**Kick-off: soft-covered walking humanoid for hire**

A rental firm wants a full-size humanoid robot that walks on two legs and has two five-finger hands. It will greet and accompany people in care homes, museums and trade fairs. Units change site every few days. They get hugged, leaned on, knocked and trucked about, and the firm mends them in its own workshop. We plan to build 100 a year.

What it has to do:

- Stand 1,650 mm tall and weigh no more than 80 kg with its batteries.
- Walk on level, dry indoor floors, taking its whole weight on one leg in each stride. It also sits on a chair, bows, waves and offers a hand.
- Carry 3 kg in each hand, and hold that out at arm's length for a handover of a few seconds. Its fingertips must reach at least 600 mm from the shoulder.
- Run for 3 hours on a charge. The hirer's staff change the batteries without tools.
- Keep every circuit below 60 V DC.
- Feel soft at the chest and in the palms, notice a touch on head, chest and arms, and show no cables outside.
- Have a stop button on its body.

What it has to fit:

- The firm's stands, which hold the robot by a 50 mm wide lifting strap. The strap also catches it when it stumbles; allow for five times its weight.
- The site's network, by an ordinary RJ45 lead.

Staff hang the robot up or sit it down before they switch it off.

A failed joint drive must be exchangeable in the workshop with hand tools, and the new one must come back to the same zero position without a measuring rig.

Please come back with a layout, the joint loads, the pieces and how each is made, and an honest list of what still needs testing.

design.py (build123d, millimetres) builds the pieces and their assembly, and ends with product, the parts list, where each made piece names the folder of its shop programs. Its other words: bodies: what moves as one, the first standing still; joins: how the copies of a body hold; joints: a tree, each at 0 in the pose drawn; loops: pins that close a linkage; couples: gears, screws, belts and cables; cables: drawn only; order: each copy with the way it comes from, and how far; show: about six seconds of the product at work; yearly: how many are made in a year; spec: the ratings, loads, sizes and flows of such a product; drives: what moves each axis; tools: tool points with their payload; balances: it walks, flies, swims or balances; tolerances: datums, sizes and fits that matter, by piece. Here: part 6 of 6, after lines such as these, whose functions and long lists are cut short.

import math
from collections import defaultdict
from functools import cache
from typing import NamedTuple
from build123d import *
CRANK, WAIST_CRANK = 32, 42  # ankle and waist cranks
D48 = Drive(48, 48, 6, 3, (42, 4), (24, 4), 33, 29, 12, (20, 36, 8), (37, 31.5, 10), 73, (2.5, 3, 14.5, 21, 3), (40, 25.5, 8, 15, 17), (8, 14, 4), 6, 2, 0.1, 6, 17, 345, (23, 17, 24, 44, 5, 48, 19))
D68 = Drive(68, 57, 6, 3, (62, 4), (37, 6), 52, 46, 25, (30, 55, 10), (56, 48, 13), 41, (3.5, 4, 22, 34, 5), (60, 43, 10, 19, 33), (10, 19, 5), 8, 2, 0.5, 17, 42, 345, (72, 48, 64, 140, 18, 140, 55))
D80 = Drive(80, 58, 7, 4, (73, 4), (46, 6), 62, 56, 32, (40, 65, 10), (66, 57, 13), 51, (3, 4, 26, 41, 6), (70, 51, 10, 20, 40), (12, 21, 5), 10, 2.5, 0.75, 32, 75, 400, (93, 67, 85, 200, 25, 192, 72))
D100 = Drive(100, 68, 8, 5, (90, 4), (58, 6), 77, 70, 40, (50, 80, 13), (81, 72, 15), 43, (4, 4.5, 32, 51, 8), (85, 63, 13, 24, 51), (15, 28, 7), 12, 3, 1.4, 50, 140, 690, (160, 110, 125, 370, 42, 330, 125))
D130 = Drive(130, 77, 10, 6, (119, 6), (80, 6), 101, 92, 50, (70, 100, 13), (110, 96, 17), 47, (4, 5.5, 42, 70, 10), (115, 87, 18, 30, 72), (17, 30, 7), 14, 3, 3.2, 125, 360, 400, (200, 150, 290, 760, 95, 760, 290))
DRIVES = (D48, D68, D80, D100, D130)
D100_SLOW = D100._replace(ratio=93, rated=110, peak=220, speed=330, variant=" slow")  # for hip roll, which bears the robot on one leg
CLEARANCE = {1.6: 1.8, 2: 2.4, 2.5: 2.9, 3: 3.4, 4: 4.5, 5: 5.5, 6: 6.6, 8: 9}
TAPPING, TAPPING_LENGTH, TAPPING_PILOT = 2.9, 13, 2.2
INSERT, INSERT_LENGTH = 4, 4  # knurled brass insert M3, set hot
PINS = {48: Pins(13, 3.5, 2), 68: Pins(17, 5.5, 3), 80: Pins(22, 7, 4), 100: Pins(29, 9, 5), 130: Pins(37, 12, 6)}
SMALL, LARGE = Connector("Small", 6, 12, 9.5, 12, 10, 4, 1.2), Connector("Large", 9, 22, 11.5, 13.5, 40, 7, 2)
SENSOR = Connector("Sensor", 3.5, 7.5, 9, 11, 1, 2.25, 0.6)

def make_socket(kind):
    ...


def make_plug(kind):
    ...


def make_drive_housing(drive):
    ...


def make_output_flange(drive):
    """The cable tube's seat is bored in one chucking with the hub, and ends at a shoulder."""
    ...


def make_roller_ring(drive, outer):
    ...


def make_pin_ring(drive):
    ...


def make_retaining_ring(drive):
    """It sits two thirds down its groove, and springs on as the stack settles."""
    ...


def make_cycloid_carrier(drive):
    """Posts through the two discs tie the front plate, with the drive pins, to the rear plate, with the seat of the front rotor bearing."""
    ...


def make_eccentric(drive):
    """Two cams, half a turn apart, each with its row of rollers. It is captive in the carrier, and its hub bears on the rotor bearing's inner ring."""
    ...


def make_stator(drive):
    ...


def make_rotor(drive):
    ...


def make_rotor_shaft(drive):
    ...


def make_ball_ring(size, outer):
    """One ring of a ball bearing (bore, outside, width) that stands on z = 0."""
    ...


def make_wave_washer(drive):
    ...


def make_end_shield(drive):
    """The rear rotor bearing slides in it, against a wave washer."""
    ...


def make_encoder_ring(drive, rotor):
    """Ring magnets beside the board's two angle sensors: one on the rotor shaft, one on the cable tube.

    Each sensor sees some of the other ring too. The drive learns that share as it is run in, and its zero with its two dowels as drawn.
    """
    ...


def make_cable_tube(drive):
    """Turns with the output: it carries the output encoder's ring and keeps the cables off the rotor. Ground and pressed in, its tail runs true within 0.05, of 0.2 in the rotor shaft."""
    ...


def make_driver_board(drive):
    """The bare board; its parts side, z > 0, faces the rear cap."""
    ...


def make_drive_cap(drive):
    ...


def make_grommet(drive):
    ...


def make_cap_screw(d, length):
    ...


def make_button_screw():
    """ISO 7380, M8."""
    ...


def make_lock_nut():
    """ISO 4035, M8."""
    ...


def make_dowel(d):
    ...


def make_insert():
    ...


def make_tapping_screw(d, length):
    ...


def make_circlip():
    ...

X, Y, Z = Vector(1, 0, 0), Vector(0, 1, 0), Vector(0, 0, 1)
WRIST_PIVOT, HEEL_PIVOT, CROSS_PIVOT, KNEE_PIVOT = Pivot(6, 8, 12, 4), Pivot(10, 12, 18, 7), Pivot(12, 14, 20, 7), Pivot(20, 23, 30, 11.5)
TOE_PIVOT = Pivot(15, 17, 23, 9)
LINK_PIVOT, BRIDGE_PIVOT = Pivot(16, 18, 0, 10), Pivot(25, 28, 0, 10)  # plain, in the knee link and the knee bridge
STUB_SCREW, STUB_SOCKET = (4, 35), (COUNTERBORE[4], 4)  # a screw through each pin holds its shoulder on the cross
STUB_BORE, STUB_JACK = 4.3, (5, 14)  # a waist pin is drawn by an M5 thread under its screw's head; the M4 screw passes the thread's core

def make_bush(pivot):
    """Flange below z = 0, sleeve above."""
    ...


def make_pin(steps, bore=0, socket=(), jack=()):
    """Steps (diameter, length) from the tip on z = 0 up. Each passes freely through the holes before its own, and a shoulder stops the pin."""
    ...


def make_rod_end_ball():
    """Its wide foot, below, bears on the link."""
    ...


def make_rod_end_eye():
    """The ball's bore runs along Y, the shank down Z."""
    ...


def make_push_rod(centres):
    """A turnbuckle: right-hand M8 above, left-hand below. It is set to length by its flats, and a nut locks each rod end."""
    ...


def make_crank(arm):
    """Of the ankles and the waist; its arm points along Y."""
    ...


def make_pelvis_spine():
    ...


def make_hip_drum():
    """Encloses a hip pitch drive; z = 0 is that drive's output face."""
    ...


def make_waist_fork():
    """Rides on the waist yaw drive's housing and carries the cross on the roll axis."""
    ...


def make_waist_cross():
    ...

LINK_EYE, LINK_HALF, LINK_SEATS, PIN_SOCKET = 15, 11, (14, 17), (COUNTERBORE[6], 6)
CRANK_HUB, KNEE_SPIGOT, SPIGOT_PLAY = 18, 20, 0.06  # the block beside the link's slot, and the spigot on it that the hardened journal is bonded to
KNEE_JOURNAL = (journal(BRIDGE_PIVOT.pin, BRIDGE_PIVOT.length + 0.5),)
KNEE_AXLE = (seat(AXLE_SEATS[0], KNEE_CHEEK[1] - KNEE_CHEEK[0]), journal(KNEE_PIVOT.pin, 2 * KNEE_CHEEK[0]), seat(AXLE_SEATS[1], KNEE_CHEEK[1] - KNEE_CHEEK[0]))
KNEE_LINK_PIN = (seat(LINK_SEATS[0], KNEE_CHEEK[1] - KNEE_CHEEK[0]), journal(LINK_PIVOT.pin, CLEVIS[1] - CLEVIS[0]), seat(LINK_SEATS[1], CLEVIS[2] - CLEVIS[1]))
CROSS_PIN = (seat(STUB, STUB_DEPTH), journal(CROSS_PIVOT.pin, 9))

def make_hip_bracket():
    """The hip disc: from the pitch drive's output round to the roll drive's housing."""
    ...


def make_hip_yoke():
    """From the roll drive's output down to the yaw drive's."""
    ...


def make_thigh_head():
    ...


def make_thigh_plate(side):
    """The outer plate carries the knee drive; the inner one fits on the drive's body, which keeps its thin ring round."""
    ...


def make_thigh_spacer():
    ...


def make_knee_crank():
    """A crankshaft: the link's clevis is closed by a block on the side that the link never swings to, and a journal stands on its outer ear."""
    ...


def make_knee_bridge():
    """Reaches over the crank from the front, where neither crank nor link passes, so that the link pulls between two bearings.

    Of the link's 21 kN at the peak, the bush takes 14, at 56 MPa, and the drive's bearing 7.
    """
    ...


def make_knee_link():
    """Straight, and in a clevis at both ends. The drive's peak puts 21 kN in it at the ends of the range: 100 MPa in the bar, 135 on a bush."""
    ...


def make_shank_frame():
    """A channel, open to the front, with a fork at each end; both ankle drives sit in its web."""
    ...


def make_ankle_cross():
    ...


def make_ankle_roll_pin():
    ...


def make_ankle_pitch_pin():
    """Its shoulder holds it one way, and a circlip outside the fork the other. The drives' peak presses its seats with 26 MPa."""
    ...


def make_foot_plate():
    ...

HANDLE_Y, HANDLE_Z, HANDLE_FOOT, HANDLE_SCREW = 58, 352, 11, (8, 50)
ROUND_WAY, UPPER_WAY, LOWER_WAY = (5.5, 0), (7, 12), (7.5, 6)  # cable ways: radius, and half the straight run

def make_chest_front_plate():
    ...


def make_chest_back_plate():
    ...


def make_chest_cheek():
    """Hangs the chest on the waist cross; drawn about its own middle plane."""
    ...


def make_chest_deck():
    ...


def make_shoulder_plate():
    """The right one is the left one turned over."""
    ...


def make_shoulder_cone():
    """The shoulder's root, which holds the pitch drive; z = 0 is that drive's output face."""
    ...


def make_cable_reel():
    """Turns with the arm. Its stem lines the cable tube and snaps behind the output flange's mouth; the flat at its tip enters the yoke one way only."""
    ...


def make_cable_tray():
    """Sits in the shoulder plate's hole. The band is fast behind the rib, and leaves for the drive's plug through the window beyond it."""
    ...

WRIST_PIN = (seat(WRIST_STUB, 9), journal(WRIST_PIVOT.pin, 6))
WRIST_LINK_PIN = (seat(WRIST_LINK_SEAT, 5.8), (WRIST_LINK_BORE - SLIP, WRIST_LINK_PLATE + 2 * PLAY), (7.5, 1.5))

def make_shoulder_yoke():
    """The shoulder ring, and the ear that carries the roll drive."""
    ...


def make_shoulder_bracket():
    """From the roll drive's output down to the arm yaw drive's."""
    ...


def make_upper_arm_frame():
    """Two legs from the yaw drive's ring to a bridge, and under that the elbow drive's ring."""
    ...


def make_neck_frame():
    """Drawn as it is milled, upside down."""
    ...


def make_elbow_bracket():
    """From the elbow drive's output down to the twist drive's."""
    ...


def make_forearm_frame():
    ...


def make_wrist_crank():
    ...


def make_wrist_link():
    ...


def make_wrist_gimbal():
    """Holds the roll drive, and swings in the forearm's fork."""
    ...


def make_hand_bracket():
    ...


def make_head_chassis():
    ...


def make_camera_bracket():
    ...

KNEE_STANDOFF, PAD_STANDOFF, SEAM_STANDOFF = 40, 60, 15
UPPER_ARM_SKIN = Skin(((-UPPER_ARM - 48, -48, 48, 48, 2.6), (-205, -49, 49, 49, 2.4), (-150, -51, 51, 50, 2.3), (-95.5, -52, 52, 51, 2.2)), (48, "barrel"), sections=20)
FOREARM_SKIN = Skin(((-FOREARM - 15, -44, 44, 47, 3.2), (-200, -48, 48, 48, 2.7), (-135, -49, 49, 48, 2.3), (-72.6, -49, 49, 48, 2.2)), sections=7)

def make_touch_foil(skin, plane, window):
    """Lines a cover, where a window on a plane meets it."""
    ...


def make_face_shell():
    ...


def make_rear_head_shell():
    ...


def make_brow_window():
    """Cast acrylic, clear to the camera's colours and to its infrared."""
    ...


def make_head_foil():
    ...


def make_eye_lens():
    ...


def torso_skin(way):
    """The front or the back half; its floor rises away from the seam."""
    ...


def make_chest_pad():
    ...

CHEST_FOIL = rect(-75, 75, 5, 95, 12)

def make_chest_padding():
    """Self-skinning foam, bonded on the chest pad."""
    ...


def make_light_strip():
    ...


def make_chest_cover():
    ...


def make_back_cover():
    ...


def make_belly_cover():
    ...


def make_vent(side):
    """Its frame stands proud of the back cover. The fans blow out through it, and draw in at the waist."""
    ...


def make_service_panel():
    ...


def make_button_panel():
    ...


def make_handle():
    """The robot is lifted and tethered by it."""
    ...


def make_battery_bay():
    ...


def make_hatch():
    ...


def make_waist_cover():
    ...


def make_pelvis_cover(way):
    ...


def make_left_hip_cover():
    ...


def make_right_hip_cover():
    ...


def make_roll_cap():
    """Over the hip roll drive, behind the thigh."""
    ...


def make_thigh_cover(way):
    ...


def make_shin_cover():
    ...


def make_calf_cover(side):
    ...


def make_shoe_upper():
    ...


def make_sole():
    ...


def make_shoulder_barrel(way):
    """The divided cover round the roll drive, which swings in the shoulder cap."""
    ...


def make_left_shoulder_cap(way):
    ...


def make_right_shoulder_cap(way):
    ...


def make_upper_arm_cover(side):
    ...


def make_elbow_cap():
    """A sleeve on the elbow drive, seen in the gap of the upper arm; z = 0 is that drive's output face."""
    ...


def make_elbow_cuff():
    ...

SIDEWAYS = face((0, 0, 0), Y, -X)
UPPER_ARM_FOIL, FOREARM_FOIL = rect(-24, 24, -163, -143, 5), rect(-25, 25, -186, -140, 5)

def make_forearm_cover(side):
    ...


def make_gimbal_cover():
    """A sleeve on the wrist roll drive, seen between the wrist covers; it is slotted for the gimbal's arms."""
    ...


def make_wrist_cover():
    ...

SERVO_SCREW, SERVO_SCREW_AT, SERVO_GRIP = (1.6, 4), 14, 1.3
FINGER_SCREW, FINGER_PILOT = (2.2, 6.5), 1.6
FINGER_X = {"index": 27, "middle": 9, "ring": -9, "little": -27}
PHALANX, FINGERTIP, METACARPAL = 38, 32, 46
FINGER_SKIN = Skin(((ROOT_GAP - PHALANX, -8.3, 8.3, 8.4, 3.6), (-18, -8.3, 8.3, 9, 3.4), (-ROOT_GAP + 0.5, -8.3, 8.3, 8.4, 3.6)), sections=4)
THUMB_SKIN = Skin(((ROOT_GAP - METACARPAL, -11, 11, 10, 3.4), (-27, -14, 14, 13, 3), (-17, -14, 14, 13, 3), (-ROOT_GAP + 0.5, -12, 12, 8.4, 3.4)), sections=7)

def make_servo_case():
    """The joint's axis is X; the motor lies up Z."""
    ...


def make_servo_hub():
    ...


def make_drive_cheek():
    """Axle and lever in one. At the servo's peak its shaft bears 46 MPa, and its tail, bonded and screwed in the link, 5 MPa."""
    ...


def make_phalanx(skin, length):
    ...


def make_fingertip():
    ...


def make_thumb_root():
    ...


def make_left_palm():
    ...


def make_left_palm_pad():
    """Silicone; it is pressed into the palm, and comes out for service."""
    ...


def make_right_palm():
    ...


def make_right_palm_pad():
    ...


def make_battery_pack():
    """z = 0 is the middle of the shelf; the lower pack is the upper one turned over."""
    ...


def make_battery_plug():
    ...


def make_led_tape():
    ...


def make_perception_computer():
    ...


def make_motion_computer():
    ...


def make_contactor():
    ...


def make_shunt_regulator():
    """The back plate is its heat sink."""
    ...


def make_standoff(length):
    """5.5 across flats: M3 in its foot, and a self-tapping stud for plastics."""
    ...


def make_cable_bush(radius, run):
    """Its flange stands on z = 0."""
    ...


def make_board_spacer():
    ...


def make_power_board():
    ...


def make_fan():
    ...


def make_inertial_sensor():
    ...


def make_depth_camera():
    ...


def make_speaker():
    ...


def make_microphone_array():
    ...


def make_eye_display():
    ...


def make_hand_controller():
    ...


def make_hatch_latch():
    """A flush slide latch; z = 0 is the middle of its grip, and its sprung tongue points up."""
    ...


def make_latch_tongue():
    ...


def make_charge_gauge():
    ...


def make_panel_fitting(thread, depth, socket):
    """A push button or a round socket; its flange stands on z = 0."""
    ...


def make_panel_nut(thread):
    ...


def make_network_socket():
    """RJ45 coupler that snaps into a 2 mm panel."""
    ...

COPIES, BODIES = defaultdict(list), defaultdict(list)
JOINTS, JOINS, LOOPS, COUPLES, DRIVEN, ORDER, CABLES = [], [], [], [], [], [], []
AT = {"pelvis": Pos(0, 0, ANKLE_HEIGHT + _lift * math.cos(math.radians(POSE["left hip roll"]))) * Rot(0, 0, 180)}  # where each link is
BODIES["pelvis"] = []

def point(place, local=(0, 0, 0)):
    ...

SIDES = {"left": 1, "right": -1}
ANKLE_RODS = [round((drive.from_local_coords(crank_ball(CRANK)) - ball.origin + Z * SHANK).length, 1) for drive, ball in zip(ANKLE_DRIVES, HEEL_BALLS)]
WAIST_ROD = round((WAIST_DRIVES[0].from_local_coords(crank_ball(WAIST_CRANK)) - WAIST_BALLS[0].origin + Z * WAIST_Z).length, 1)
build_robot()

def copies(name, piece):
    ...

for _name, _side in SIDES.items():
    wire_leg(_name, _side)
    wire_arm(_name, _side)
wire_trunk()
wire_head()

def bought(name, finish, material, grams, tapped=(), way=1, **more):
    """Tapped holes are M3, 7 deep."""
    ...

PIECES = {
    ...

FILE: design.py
    "Insert": {"bought": f"INSERT M3x{INSERT_LENGTH}"},
    "Tapping screw": {"bought": f"TAPPING {TAPPING}x{TAPPING_LENGTH}"},
    "Finger screw": {"bought": "TAPPING {}x{}".format(*FINGER_SCREW)},
    "Circlip": bought("shaft circlip DIN 471 10 x 1, groove 9.6 x 1.1", "blackened spring steel", "spring steel", 0.4, flexible=True),
    **{name: {"bought": name.replace("Dowel", "ISO2338")} for name in COPIES if name.startswith("Dowel")},
    **{name: {"bought": name.replace("Screw", "ISO4762")} for name in COPIES if name.startswith("Screw")},
}


def squat(depth):
    """Both legs bent further by that angle at the knees, with the soles level."""
    return {f"{name} {joint}": share * depth for name in SIDES for joint, share in (("hip pitch", -0.5), ("knee", 1), ("ankle pitch", -0.5))}


def grip(name, angle):
    return {f"{name} {finger} {joint}": angle for finger in FINGER_X for joint in ("knuckle", "tip")}


SHOW = [
    {"move": {"left shoulder roll": 20, "left elbow": -40, "right elbow": -30, "right wrist pitch": -25, "right forearm twist": 20, "neck yaw": -35, "waist yaw": -12}, "seconds": 0.9},
    {"move": {"right elbow": 25, "right wrist pitch": 20, "right wrist roll": 15, "right shoulder roll": -10, "neck yaw": -10, "neck pitch": -10, "waist roll": -5}, "seconds": 0.8},
    {"move": {"left shoulder pitch": -45, "left arm yaw": 20, "left elbow": -70, "left forearm twist": 60, "left wrist pitch": 15, "left wrist roll": 15, "left thumb swing": -45, "right thumb swing": -45,
              "right shoulder pitch": -40, "right shoulder roll": -65, "right arm yaw": -75, "right elbow": 0, "right wrist pitch": 0, "right wrist roll": 0, "neck yaw": 30, "waist yaw": 15, "waist roll": 0}, "seconds": 1.2},
    {"move": {**squat(30), **grip("left", 40), **grip("right", 45), "waist pitch": 18, "waist yaw": -5, "neck yaw": 0, "neck pitch": 12}, "seconds": 1.2},
    {"move": {**squat(0), "left hip pitch": -35, "left knee": 55, "left ankle pitch": 20, "left ankle roll": 10, "left hip roll": 8, "left hip yaw": 15, "right hip roll": 3, "right hip yaw": 6,
              "right ankle roll": -3, "waist pitch": 0, "neck pitch": 0}, "seconds": 1.1},
    {"move": {**squat(0), "left ankle roll": 0, "left hip roll": 0, "left hip yaw": 0, "right hip roll": 0, "right hip yaw": 0, "right ankle roll": 0, **grip("left", 0), **grip("right", 0)}, "seconds": 0.9},
]

if __name__ == "__main__":
    assembly = Compound(children=[
        *copies("Drive housing 48", make_drive_housing(D48)),  # Drive housing 48
        *copies("Output flange 48", make_output_flange(D48)),  # Output flange 48
        *copies("Rotor shaft 48", make_rotor_shaft(D48)),  # Rotor shaft 48
        *copies("End shield 48", make_end_shield(D48)),  # End shield 48
        *copies("Drive cap 48", make_drive_cap(D48)),  # Drive cap 48
        *copies("Cable tube 48", make_cable_tube(D48)),  # Cable tube 48
        *copies("Driver board 48", make_driver_board(D48)),  # Driver board 48
        *copies("Output bearing outer ring 48", make_roller_ring(D48, outer=True)),  # Output bearing outer ring 48
        *copies("Output bearing inner ring 48", make_roller_ring(D48, outer=False)),  # Output bearing inner ring 48
        *copies("Pin ring 48", make_pin_ring(D48)),  # Pin ring 48
        *copies("Cycloid carrier 48", make_cycloid_carrier(D48)),  # Cycloid carrier 48
        *copies("Eccentric 48", make_eccentric(D48)),  # Eccentric 48
        *copies("Retaining ring 48", make_retaining_ring(D48)),  # Retaining ring 48
        *copies("Wave washer 48", make_wave_washer(D48)),  # Wave washer 48
        *copies("Grommet 48", make_grommet(D48)),  # Grommet 48
        *copies("Stator 48", make_stator(D48)),  # Stator 48
        *copies("Rotor 48", make_rotor(D48)),  # Rotor 48
        *copies("Rotor bearing outer ring 48", make_ball_ring(D48.ball, outer=True)),  # Rotor bearing outer ring 48
        *copies("Rotor bearing inner ring 48", make_ball_ring(D48.ball, outer=False)),  # Rotor bearing inner ring 48
        *copies("Rotor encoder ring 48", make_encoder_ring(D48, rotor=True)),  # Rotor encoder ring 48
        *copies("Output encoder ring 48", make_encoder_ring(D48, rotor=False)),  # Output encoder ring 48
        *copies("Drive housing 68", make_drive_housing(D68)),  # Drive housing 68
        *copies("Output flange 68", make_output_flange(D68)),  # Output flange 68
        *copies("Rotor shaft 68", make_rotor_shaft(D68)),  # Rotor shaft 68
        *copies("End shield 68", make_end_shield(D68)),  # End shield 68
        *copies("Drive cap 68", make_drive_cap(D68)),  # Drive cap 68
        *copies("Cable tube 68", make_cable_tube(D68)),  # Cable tube 68
        *copies("Driver board 68", make_driver_board(D68)),  # Driver board 68
        *copies("Output bearing outer ring 68", make_roller_ring(D68, outer=True)),  # Output bearing outer ring 68
        *copies("Output bearing inner ring 68", make_roller_ring(D68, outer=False)),  # Output bearing inner ring 68
        *copies("Pin ring 68", make_pin_ring(D68)),  # Pin ring 68
        *copies("Cycloid carrier 68", make_cycloid_carrier(D68)),  # Cycloid carrier 68
        *copies("Eccentric 68", make_eccentric(D68)),  # Eccentric 68
        *copies("Retaining ring 68", make_retaining_ring(D68)),  # Retaining ring 68
        *copies("Wave washer 68", make_wave_washer(D68)),  # Wave washer 68
        *copies("Grommet 68", make_grommet(D68)),  # Grommet 68
        *copies("Stator 68", make_stator(D68)),  # Stator 68
        *copies("Rotor 68", make_rotor(D68)),  # Rotor 68
        *copies("Rotor bearing outer ring 68", make_ball_ring(D68.ball, outer=True)),  # Rotor bearing outer ring 68
        *copies("Rotor bearing inner ring 68", make_ball_ring(D68.ball, outer=False)),  # Rotor bearing inner ring 68
        *copies("Rotor encoder ring 68", make_encoder_ring(D68, rotor=True)),  # Rotor encoder ring 68
        *copies("Output encoder ring 68", make_encoder_ring(D68, rotor=False)),  # Output encoder ring 68
        *copies("Drive housing 80", make_drive_housing(D80)),  # Drive housing 80
        *copies("Output flange 80", make_output_flange(D80)),  # Output flange 80
        *copies("Rotor shaft 80", make_rotor_shaft(D80)),  # Rotor shaft 80
        *copies("End shield 80", make_end_shield(D80)),  # End shield 80
        *copies("Drive cap 80", make_drive_cap(D80)),  # Drive cap 80
        *copies("Cable tube 80", make_cable_tube(D80)),  # Cable tube 80
        *copies("Driver board 80", make_driver_board(D80)),  # Driver board 80
        *copies("Output bearing outer ring 80", make_roller_ring(D80, outer=True)),  # Output bearing outer ring 80
        *copies("Output bearing inner ring 80", make_roller_ring(D80, outer=False)),  # Output bearing inner ring 80
        *copies("Pin ring 80", make_pin_ring(D80)),  # Pin ring 80
        *copies("Cycloid carrier 80", make_cycloid_carrier(D80)),  # Cycloid carrier 80
        *copies("Eccentric 80", make_eccentric(D80)),  # Eccentric 80
        *copies("Retaining ring 80", make_retaining_ring(D80)),  # Retaining ring 80
        *copies("Wave washer 80", make_wave_washer(D80)),  # Wave washer 80
        *copies("Grommet 80", make_grommet(D80)),  # Grommet 80
        *copies("Stator 80", make_stator(D80)),  # Stator 80
        *copies("Rotor 80", make_rotor(D80)),  # Rotor 80
        *copies("Rotor bearing outer ring 80", make_ball_ring(D80.ball, outer=True)),  # Rotor bearing outer ring 80
        *copies("Rotor bearing inner ring 80", make_ball_ring(D80.ball, outer=False)),  # Rotor bearing inner ring 80
        *copies("Rotor encoder ring 80", make_encoder_ring(D80, rotor=True)),  # Rotor encoder ring 80
        *copies("Output encoder ring 80", make_encoder_ring(D80, rotor=False)),  # Output encoder ring 80
        *copies("Drive housing 100", make_drive_housing(D100)),  # Drive housing 100
        *copies("Output flange 100", make_output_flange(D100)),  # Output flange 100
        *copies("Rotor shaft 100", make_rotor_shaft(D100)),  # Rotor shaft 100
        *copies("End shield 100", make_end_shield(D100)),  # End shield 100
        *copies("Drive cap 100", make_drive_cap(D100)),  # Drive cap 100
        *copies("Cable tube 100", make_cable_tube(D100)),  # Cable tube 100
        *copies("Driver board 100", make_driver_board(D100)),  # Driver board 100
        *copies("Output bearing outer ring 100", make_roller_ring(D100, outer=True)),  # Output bearing outer ring 100
        *copies("Output bearing inner ring 100", make_roller_ring(D100, outer=False)),  # Output bearing inner ring 100
        *copies("Pin ring 100", make_pin_ring(D100)),  # Pin ring 100
        *copies("Cycloid carrier 100", make_cycloid_carrier(D100)),  # Cycloid carrier 100
        *copies("Eccentric 100", make_eccentric(D100)),  # Eccentric 100
        *copies("Pin ring 100 slow", make_pin_ring(D100_SLOW)),  # Pin ring 100 slow
        *copies("Cycloid carrier 100 slow", make_cycloid_carrier(D100_SLOW)),  # Cycloid carrier 100 slow
        *copies("Eccentric 100 slow", make_eccentric(D100_SLOW)),  # Eccentric 100 slow
        *copies("Retaining ring 100", make_retaining_ring(D100)),  # Retaining ring 100
        *copies("Wave washer 100", make_wave_washer(D100)),  # Wave washer 100
        *copies("Grommet 100", make_grommet(D100)),  # Grommet 100
        *copies("Stator 100", make_stator(D100)),  # Stator 100
        *copies("Rotor 100", make_rotor(D100)),  # Rotor 100
        *copies("Rotor bearing outer ring 100", make_ball_ring(D100.ball, outer=True)),  # Rotor bearing outer ring 100
        *copies("Rotor bearing inner ring 100", make_ball_ring(D100.ball, outer=False)),  # Rotor bearing inner ring 100
        *copies("Rotor encoder ring 100", make_encoder_ring(D100, rotor=True)),  # Rotor encoder ring 100
        *copies("Output encoder ring 100", make_encoder_ring(D100, rotor=False)),  # Output encoder ring 100
        *copies("Drive housing 130", make_drive_housing(D130)),  # Drive housing 130
        *copies("Output flange 130", make_output_flange(D130)),  # Output flange 130
        *copies("Rotor shaft 130", make_rotor_shaft(D130)),  # Rotor shaft 130
        *copies("End shield 130", make_end_shield(D130)),  # End shield 130
        *copies("Drive cap 130", make_drive_cap(D130)),  # Drive cap 130
        *copies("Cable tube 130", make_cable_tube(D130)),  # Cable tube 130
        *copies("Driver board 130", make_driver_board(D130)),  # Driver board 130
        *copies("Output bearing outer ring 130", make_roller_ring(D130, outer=True)),  # Output bearing outer ring 130
        *copies("Output bearing inner ring 130", make_roller_ring(D130, outer=False)),  # Output bearing inner ring 130
        *copies("Pin ring 130", make_pin_ring(D130)),  # Pin ring 130
        *copies("Cycloid carrier 130", make_cycloid_carrier(D130)),  # Cycloid carrier 130
        *copies("Eccentric 130", make_eccentric(D130)),  # Eccentric 130
        *copies("Retaining ring 130", make_retaining_ring(D130)),  # Retaining ring 130
        *copies("Wave washer 130", make_wave_washer(D130)),  # Wave washer 130
        *copies("Grommet 130", make_grommet(D130)),  # Grommet 130
        *copies("Stator 130", make_stator(D130)),  # Stator 130
        *copies("Rotor 130", make_rotor(D130)),  # Rotor 130
        *copies("Rotor bearing outer ring 130", make_ball_ring(D130.ball, outer=True)),  # Rotor bearing outer ring 130
        *copies("Rotor bearing inner ring 130", make_ball_ring(D130.ball, outer=False)),  # Rotor bearing inner ring 130
        *copies("Rotor encoder ring 130", make_encoder_ring(D130, rotor=True)),  # Rotor encoder ring 130
        *copies("Output encoder ring 130", make_encoder_ring(D130, rotor=False)),  # Output encoder ring 130
        *copies("Pelvis spine", make_pelvis_spine()),  # Pelvis spine
        *copies("Waist fork", make_waist_fork()),  # Waist fork
        *copies("Waist cross", make_waist_cross()),  # Waist cross
        *copies("Hip bracket", make_hip_bracket()),  # Hip bracket
        *copies("Hip yoke", make_hip_yoke()),  # Hip yoke
        *copies("Thigh head", make_thigh_head()),  # Thigh head
        *copies("Thigh spacer", make_thigh_spacer()),  # Thigh spacer
        *copies("Knee crank", make_knee_crank()),  # Knee crank
        *copies("Knee bridge", make_knee_bridge()),  # Knee bridge
        *copies("Knee link", make_knee_link()),  # Knee link
        *copies("Shank frame", make_shank_frame()),  # Shank frame
        *copies("Ankle cross", make_ankle_cross()),  # Ankle cross
        *copies("Foot plate", make_foot_plate()),  # Foot plate
        *copies("Crank", make_crank(CRANK)),  # Crank
        *copies("Waist crank", make_crank(WAIST_CRANK)),  # Waist crank
        *copies("Chest front plate", make_chest_front_plate()),  # Chest front plate
        *copies("Chest back plate", make_chest_back_plate()),  # Chest back plate
        *copies("Chest cheek", make_chest_cheek()),  # Chest cheek

        *copies("Chest deck", make_chest_deck()),  # Chest deck
        *copies("Shoulder plate", make_shoulder_plate()),  # Shoulder plate
        *copies("Cable tray", make_cable_tray()),  # Cable tray
        *copies("Cable reel", make_cable_reel()),  # Cable reel
        *copies("Shoulder yoke", make_shoulder_yoke()),  # Shoulder yoke
        *copies("Shoulder bracket", make_shoulder_bracket()),  # Shoulder bracket
        *copies("Upper arm frame", make_upper_arm_frame()),  # Upper arm frame
        *copies("Neck frame", make_neck_frame()),  # Neck frame
        *copies("Elbow bracket", make_elbow_bracket()),  # Elbow bracket
        *copies("Forearm frame", make_forearm_frame()),  # Forearm frame
        *copies("Wrist crank", make_wrist_crank()),  # Wrist crank
        *copies("Wrist link", make_wrist_link()),  # Wrist link
        *copies("Wrist gimbal", make_wrist_gimbal()),  # Wrist gimbal
        *copies("Hand bracket", make_hand_bracket()),  # Hand bracket
        *copies("Head chassis", make_head_chassis()),  # Head chassis
        *copies("Camera bracket", make_camera_bracket()),  # Camera bracket
        *copies("Handle", make_handle()),  # Handle
        *copies("Outer thigh plate", make_thigh_plate(1)),  # Outer thigh plate
        *copies("Inner thigh plate", make_thigh_plate(-1)),  # Inner thigh plate
        *copies("Hip drum", make_hip_drum()),  # Hip drum
        *copies("Shoulder cone", make_shoulder_cone()),  # Shoulder cone
        *copies("Long ankle rod", make_push_rod(ANKLE_RODS[0])),  # Long ankle rod
        *copies("Short ankle rod", make_push_rod(ANKLE_RODS[1])),  # Short ankle rod
        *copies("Waist rod", make_push_rod(WAIST_ROD)),  # Waist rod
        *copies("Cross pin", make_pin(CROSS_PIN, bore=STUB_BORE, socket=STUB_SOCKET, jack=STUB_JACK)),  # Cross pin
        *copies("Ankle roll pin", make_ankle_roll_pin()),  # Ankle roll pin
        *copies("Ankle pitch pin", make_ankle_pitch_pin()),  # Ankle pitch pin
        *copies("Knee journal", make_pin(KNEE_JOURNAL, bore=KNEE_SPIGOT)),  # Knee journal
        *copies("Knee axle", make_pin(KNEE_AXLE, bore=12)),  # Knee axle
        *copies("Knee link pin", make_pin(KNEE_LINK_PIN, bore=CLEARANCE[6], socket=PIN_SOCKET)),  # Knee link pin
        *copies("Wrist pin", make_pin(WRIST_PIN)),  # Wrist pin
        *copies("Wrist link pin", make_pin(WRIST_LINK_PIN)),  # Wrist link pin
        *copies("Face shell", make_face_shell()),  # Face shell
        *copies("Rear head shell", make_rear_head_shell()),  # Rear head shell
        *copies("Brow window", make_brow_window()),  # Brow window
        *copies("Eye lens", make_eye_lens()),  # Eye lens
        *copies("Chest cover", make_chest_cover()),  # Chest cover
        *copies("Chest pad", make_chest_pad()),  # Chest pad
        *copies("Chest padding", make_chest_padding()),  # Chest padding
        *copies("Light strip", make_light_strip()),  # Light strip
        *copies("Back cover", make_back_cover()),  # Back cover
        *copies("Belly cover", make_belly_cover()),  # Belly cover
        *copies("Left vent", make_vent(1)),  # Left vent
        *copies("Right vent", make_vent(-1)),  # Right vent
        *copies("Service panel", make_service_panel()),  # Service panel
        *copies("Button panel", make_button_panel()),  # Button panel
        *copies("Battery bay", make_battery_bay()),  # Battery bay
        *copies("Hatch", make_hatch()),  # Hatch
        *copies("Waist cover", make_waist_cover()),  # Waist cover
        *copies("Front pelvis cover", make_pelvis_cover(1)),  # Front pelvis cover
        *copies("Rear pelvis cover", make_pelvis_cover(-1)),  # Rear pelvis cover
        *copies("Left hip cover", make_left_hip_cover()),  # Left hip cover
        *copies("Right hip cover", make_right_hip_cover()),  # Right hip cover
        *copies("Hip roll cap", make_roll_cap()),  # Hip roll cap
        *copies("Front thigh cover", make_thigh_cover(1)),  # Front thigh cover
        *copies("Rear thigh cover", make_thigh_cover(-1)),  # Rear thigh cover
        *copies("Shin cover", make_shin_cover()),  # Shin cover
        *copies("Calf cover A", make_calf_cover(1)),  # Calf cover A
        *copies("Calf cover B", make_calf_cover(-1)),  # Calf cover B
        *copies("Shoe upper", make_shoe_upper()),  # Shoe upper
        *copies("Sole", make_sole()),  # Sole
        *copies("Front shoulder barrel", make_shoulder_barrel(1)),  # Front shoulder barrel
        *copies("Rear shoulder barrel", make_shoulder_barrel(-1)),  # Rear shoulder barrel
        *copies("Left front shoulder cap", make_left_shoulder_cap(1)),  # Left front shoulder cap
        *copies("Left rear shoulder cap", make_left_shoulder_cap(-1)),  # Left rear shoulder cap
        *copies("Right front shoulder cap", make_right_shoulder_cap(1)),  # Right front shoulder cap
        *copies("Right rear shoulder cap", make_right_shoulder_cap(-1)),  # Right rear shoulder cap
        *copies("Upper arm cover A", make_upper_arm_cover(1)),  # Upper arm cover A
        *copies("Upper arm cover B", make_upper_arm_cover(-1)),  # Upper arm cover B
        *copies("Elbow cap", make_elbow_cap()),  # Elbow cap
        *copies("Elbow cuff", make_elbow_cuff()),  # Elbow cuff
        *copies("Forearm cover A", make_forearm_cover(1)),  # Forearm cover A
        *copies("Forearm cover B", make_forearm_cover(-1)),  # Forearm cover B
        *copies("Wrist cover", make_wrist_cover()),  # Wrist cover
        *copies("Gimbal cover", make_gimbal_cover()),  # Gimbal cover
        *copies("Left palm", make_left_palm()),  # Left palm
        *copies("Right palm", make_right_palm()),  # Right palm
        *copies("Left palm pad", make_left_palm_pad()),  # Left palm pad
        *copies("Right palm pad", make_right_palm_pad()),  # Right palm pad
        *copies("Phalanx", make_phalanx(FINGER_SKIN, PHALANX)),  # Phalanx
        *copies("Thumb metacarpal", make_phalanx(THUMB_SKIN, METACARPAL)),  # Thumb metacarpal
        *copies("Fingertip", make_fingertip()),  # Fingertip
        *copies("Thumb root", make_thumb_root()),  # Thumb root
        *copies("Power board", make_power_board()),  # Power board
        *copies("Sensor socket", make_socket(SENSOR)),  # Sensor socket
        *copies("Sensor plug", make_plug(SENSOR)),  # Sensor plug
        *copies("Small socket", make_socket(SMALL)),  # Small socket
        *copies("Small plug", make_plug(SMALL)),  # Small plug
        *copies("Large socket", make_socket(LARGE)),  # Large socket
        *copies("Large plug", make_plug(LARGE)),  # Large plug
        *copies("Small plug with 120 ohm terminator", make_plug(SMALL)),  # Small plug with 120 ohm terminator
        *copies("Large plug with 120 ohm terminator", make_plug(LARGE)),  # Large plug with 120 ohm terminator
        *copies("Battery plug", make_battery_plug()),  # Battery plug
        *copies("LED tape", make_led_tape()),  # LED tape
        *copies("Bush 6", make_bush(WRIST_PIVOT)),  # Bush 6
        *copies("Bush 10", make_bush(HEEL_PIVOT)),  # Bush 10
        *copies("Bush 12", make_bush(CROSS_PIVOT)),  # Bush 12
        *copies("Bush 15", make_bush(TOE_PIVOT)),  # Bush 15
        *copies("Bush 16", make_bush(LINK_PIVOT)),  # Bush 16
        *copies("Bush 20", make_bush(KNEE_PIVOT)),  # Bush 20
        *copies("Bush 25", make_bush(BRIDGE_PIVOT)),  # Bush 25
        *copies("Rod end eye", make_rod_end_eye()),  # Rod end eye
        *copies("Rod end ball", make_rod_end_ball()),  # Rod end ball
        *copies("Rod end eye left-hand", make_rod_end_eye()),  # Rod end eye left-hand
        *copies("Rod end ball left-hand", make_rod_end_ball()),  # Rod end ball left-hand
        *copies("Lock nut", make_lock_nut()),  # Lock nut
        *copies("Lock nut left-hand", make_lock_nut()),  # Lock nut left-hand
        *copies("Button screw", make_button_screw()),  # Button screw
        *copies("Finger servo case", make_servo_case()),  # Finger servo case
        *copies("Finger servo hub", make_servo_hub()),  # Finger servo hub
        *copies("Drive cheek", make_drive_cheek()),  # Drive cheek
        *copies("Battery pack", make_battery_pack()),  # Battery pack
        *copies("Perception computer", make_perception_computer()),  # Perception computer
        *copies("Motion computer", make_motion_computer()),  # Motion computer
        *copies("Contactor", make_contactor()),  # Contactor
        *copies("Shunt regulator", make_shunt_regulator()),  # Shunt regulator
        *copies("Board spacer", make_board_spacer()),  # Board spacer
        *copies("Knee standoff", make_standoff(KNEE_STANDOFF)),  # Knee standoff
        *copies("Pad standoff", make_standoff(PAD_STANDOFF)),  # Pad standoff
        *copies("Seam standoff", make_standoff(SEAM_STANDOFF)),  # Seam standoff
        *copies("Fan", make_fan()),  # Fan
        *copies("Inertial sensor", make_inertial_sensor()),  # Inertial sensor
        *copies("Depth camera", make_depth_camera()),  # Depth camera
        *copies("Speaker", make_speaker()),  # Speaker
        *copies("Microphone array", make_microphone_array()),  # Microphone array
        *copies("Eye display", make_eye_display()),  # Eye display
        *copies("Hand controller", make_hand_controller()),  # Hand controller
        *copies("Chest foil", make_touch_foil(torso_skin(1), Plane.YZ, CHEST_FOIL)),  # Chest foil
        *copies("Head foil", make_head_foil()),  # Head foil
        *copies("Upper arm foil", make_touch_foil(UPPER_ARM_SKIN, SIDEWAYS, UPPER_ARM_FOIL)),  # Upper arm foil
        *copies("Forearm foil", make_touch_foil(FOREARM_SKIN.drafted(Y), SIDEWAYS, FOREARM_FOIL)),  # Forearm foil
        *copies("Hatch latch", make_hatch_latch()),  # Hatch latch
        *copies("Latch tongue", make_latch_tongue()),  # Latch tongue
        *copies("Charge gauge", make_charge_gauge()),  # Charge gauge
        *copies("Stop button", make_panel_fitting(19, 26, socket=False)),  # Stop button
        *copies("Power button", make_panel_fitting(19, 26, socket=False)),  # Power button
        *copies("Charging socket", make_panel_fitting(16, 16, socket=True)),  # Charging socket
        *copies("Service socket", make_panel_fitting(8, 12, socket=True)),  # Service socket
        *copies("Network socket", make_network_socket()),  # Network socket
        *copies("Panel nut M19", make_panel_nut(19)),  # Panel nut M19
        *copies("Panel nut M16", make_panel_nut(16)),  # Panel nut M16
        *copies("Panel nut M8", make_panel_nut(8)),  # Panel nut M8
        *copies("Tapping screw", make_tapping_screw(TAPPING, TAPPING_LENGTH)),  # Tapping screw
        *copies("Finger screw", make_tapping_screw(*FINGER_SCREW)),  # Finger screw
        *copies("Circlip", make_circlip()),  # Circlip
        *copies("Insert", make_insert()),  # Insert
        *copies("Cable bush", make_cable_bush(*ROUND_WAY)),  # Cable bush
        *copies("Upper cable bush", make_cable_bush(*UPPER_WAY)),  # Upper cable bush
        *copies("Lower cable bush", make_cable_bush(*LOWER_WAY)),  # Lower cable bush
        *copies("Dowel 3x8", make_dowel(3)),  # Dowel 3x8
        *copies("Dowel 4x10", make_dowel(4)),  # Dowel 4x10
        *copies("Dowel 5x12", make_dowel(5)),  # Dowel 5x12
        *copies("Dowel 6x14", make_dowel(6)),  # Dowel 6x14
        *copies("Dowel 8x18", make_dowel(8)),  # Dowel 8x18
        *copies("Screw M1.6x4", make_cap_screw(*SERVO_SCREW)),  # Screw M1.6x4
        *copies("Screw M2x12", make_cap_screw(2, 12)),  # Screw M2x12
        *copies("Screw M2.5x12", make_cap_screw(2.5, 12)),  # Screw M2.5x12
        *copies("Screw M3x8", make_cap_screw(3, 8)),  # Screw M3x8
        *copies("Screw M3x12", make_cap_screw(3, 12)),  # Screw M3x12
        *copies("Screw M3x25", make_cap_screw(3, 25)),  # Screw M3x25
        *copies("Screw M4x10", make_cap_screw(4, 10)),  # Screw M4x10
        *copies("Screw M4x14", make_cap_screw(4, 14)),  # Screw M4x14
        *copies("Screw M4x35", make_cap_screw(*STUB_SCREW)),  # Screw M4x35
        *copies("Screw M5x12", make_cap_screw(5, 12)),  # Screw M5x12
        *copies("Screw M5x16", make_cap_screw(5, 16)),  # Screw M5x16
        *copies("Screw M6x16", make_cap_screw(6, 16)),  # Screw M6x16
        *copies("Screw M6x30", make_cap_screw(6, 30)),  # Screw M6x30
        *copies("Screw M8x50", make_cap_screw(*HANDLE_SCREW)),  # Screw M8x50
    ])

product = {
    "name": "Soft-covered bipedal humanoid robot",
    "yearly": 100,
    "balances": True,
    "pieces": PIECES,
    "bodies": dict(BODIES),
    "joins": JOINS,
    "joints": JOINTS,
    "loops": LOOPS,
    "couples": COUPLES,
    "drives": DRIVEN,
    "tools": [{"on": f"{name.title()} palm-1", "at": point(AT[f"{name} hand"], (0, -12 * side, -130)), "payload_kg": 3} for name, side in SIDES.items()],
    # Supply rails
    #   Two packs, 46.8 V 12.5 Ah and 30 A each, plug into the back of the power board and share the load through ideal diodes. Their own fuses guard the rail.
    #   Drive rail, 48 V, 60 A: precharged, then closed by the contactor, whose coil the power and stop buttons break; two wires of 4 mm2 and both poles
    #   of a plug lead to it, and from it. A slow fuse for each chain (leg 30 A, arm 10 A, waist 15 A, neck 5 A) bears twice its current for the second that a peak lasts.
    #   A drive gives its peak torque at a third of its speed, and then draws 25 A at most. What braking gives beyond the load, the shunt regulator burns:
    #   3 kW at most, 54 A, when both hips and knees brake at their peak. It has its own plug on the rail and 4 mm2 wires, ahead of the chains' fuses.
    #   Logic rails, 2 x 12 V, 5 A: from the power board's converters, which the power button switches; they stay on while the drives are cut.
    # Buses
    #   The power board's gateway, on USB from the motion computer, runs three separate CAN FD buses: legs, arms and trunk. The left and the right limb are the two
    #   ends of a bus; twelve leg drives take 1 ms a cycle at 5 Mbit/s. The two computers talk by Ethernet.
    #   Each bus has 120 ohms at both ends, to ISO 11898-2: at the lower ankle drives, in the hand controllers, and at waist yaw and neck pitch.
    # Chains, each two power wires and a CAN pair from one drive's second plug to the next one's first; each driver board reads its own two encoders, and fuses a sensor's socket at 0.5 A
    #   Each leg, 4 mm2, then 2.5: hip pitch, hip roll, hip yaw, knee, upper and lower ankle drive. The inertial sensor hangs on the left hip.
    #   Each arm, 1.5 mm2, then 0.75: shoulder pitch, its clock spring, shoulder roll, arm yaw, elbow, twist, both wrist drives, four touch foils, hand controller, twelve servos.
    #   Waist, 1.5 mm2: left crank drive and waist yaw; right crank drive. Neck, 0.25 mm2: yaw, pitch. The breast's touch foil and the contactor's coil have leads of their own.
    #   Logic rails: motion computer, LED tape, perception computer; from that, the fans, the service sockets and, by USB, the head's hub
    #   with camera, speaker, eyes and touch foil. One cable takes the power button and the charging socket to the power board, another the stop button.
    #   The hands' ribbons and flexes have three cores: 12 V, ground and data. Sleeves and ties are left out
    "cables": CABLES,
    "order": ORDER,
    "show": SHOW,
    "tolerances": {f"Output flange {drive.od}": {"general": "ISO 2768-mK", "datums": [[drive.head / 2 - 1, 0, 0], [drive.bearing[0] / 2, 0, drive.gear_front + 3]],
                                               "features": [{"at": list(p.origin), "d": PINS[drive.od].d, "size": "H7", "position": 0.02} for p in PINS[drive.od].places(drive.gear_front + 3)]}
                   for drive in DRIVES},
    "spec": {"grams": 72400, "volts": 47, "watts": 310, "run_hours": 3},  # the mean draw: two packs of 585 Wh, at 80 % of their capacity, in three hours
}
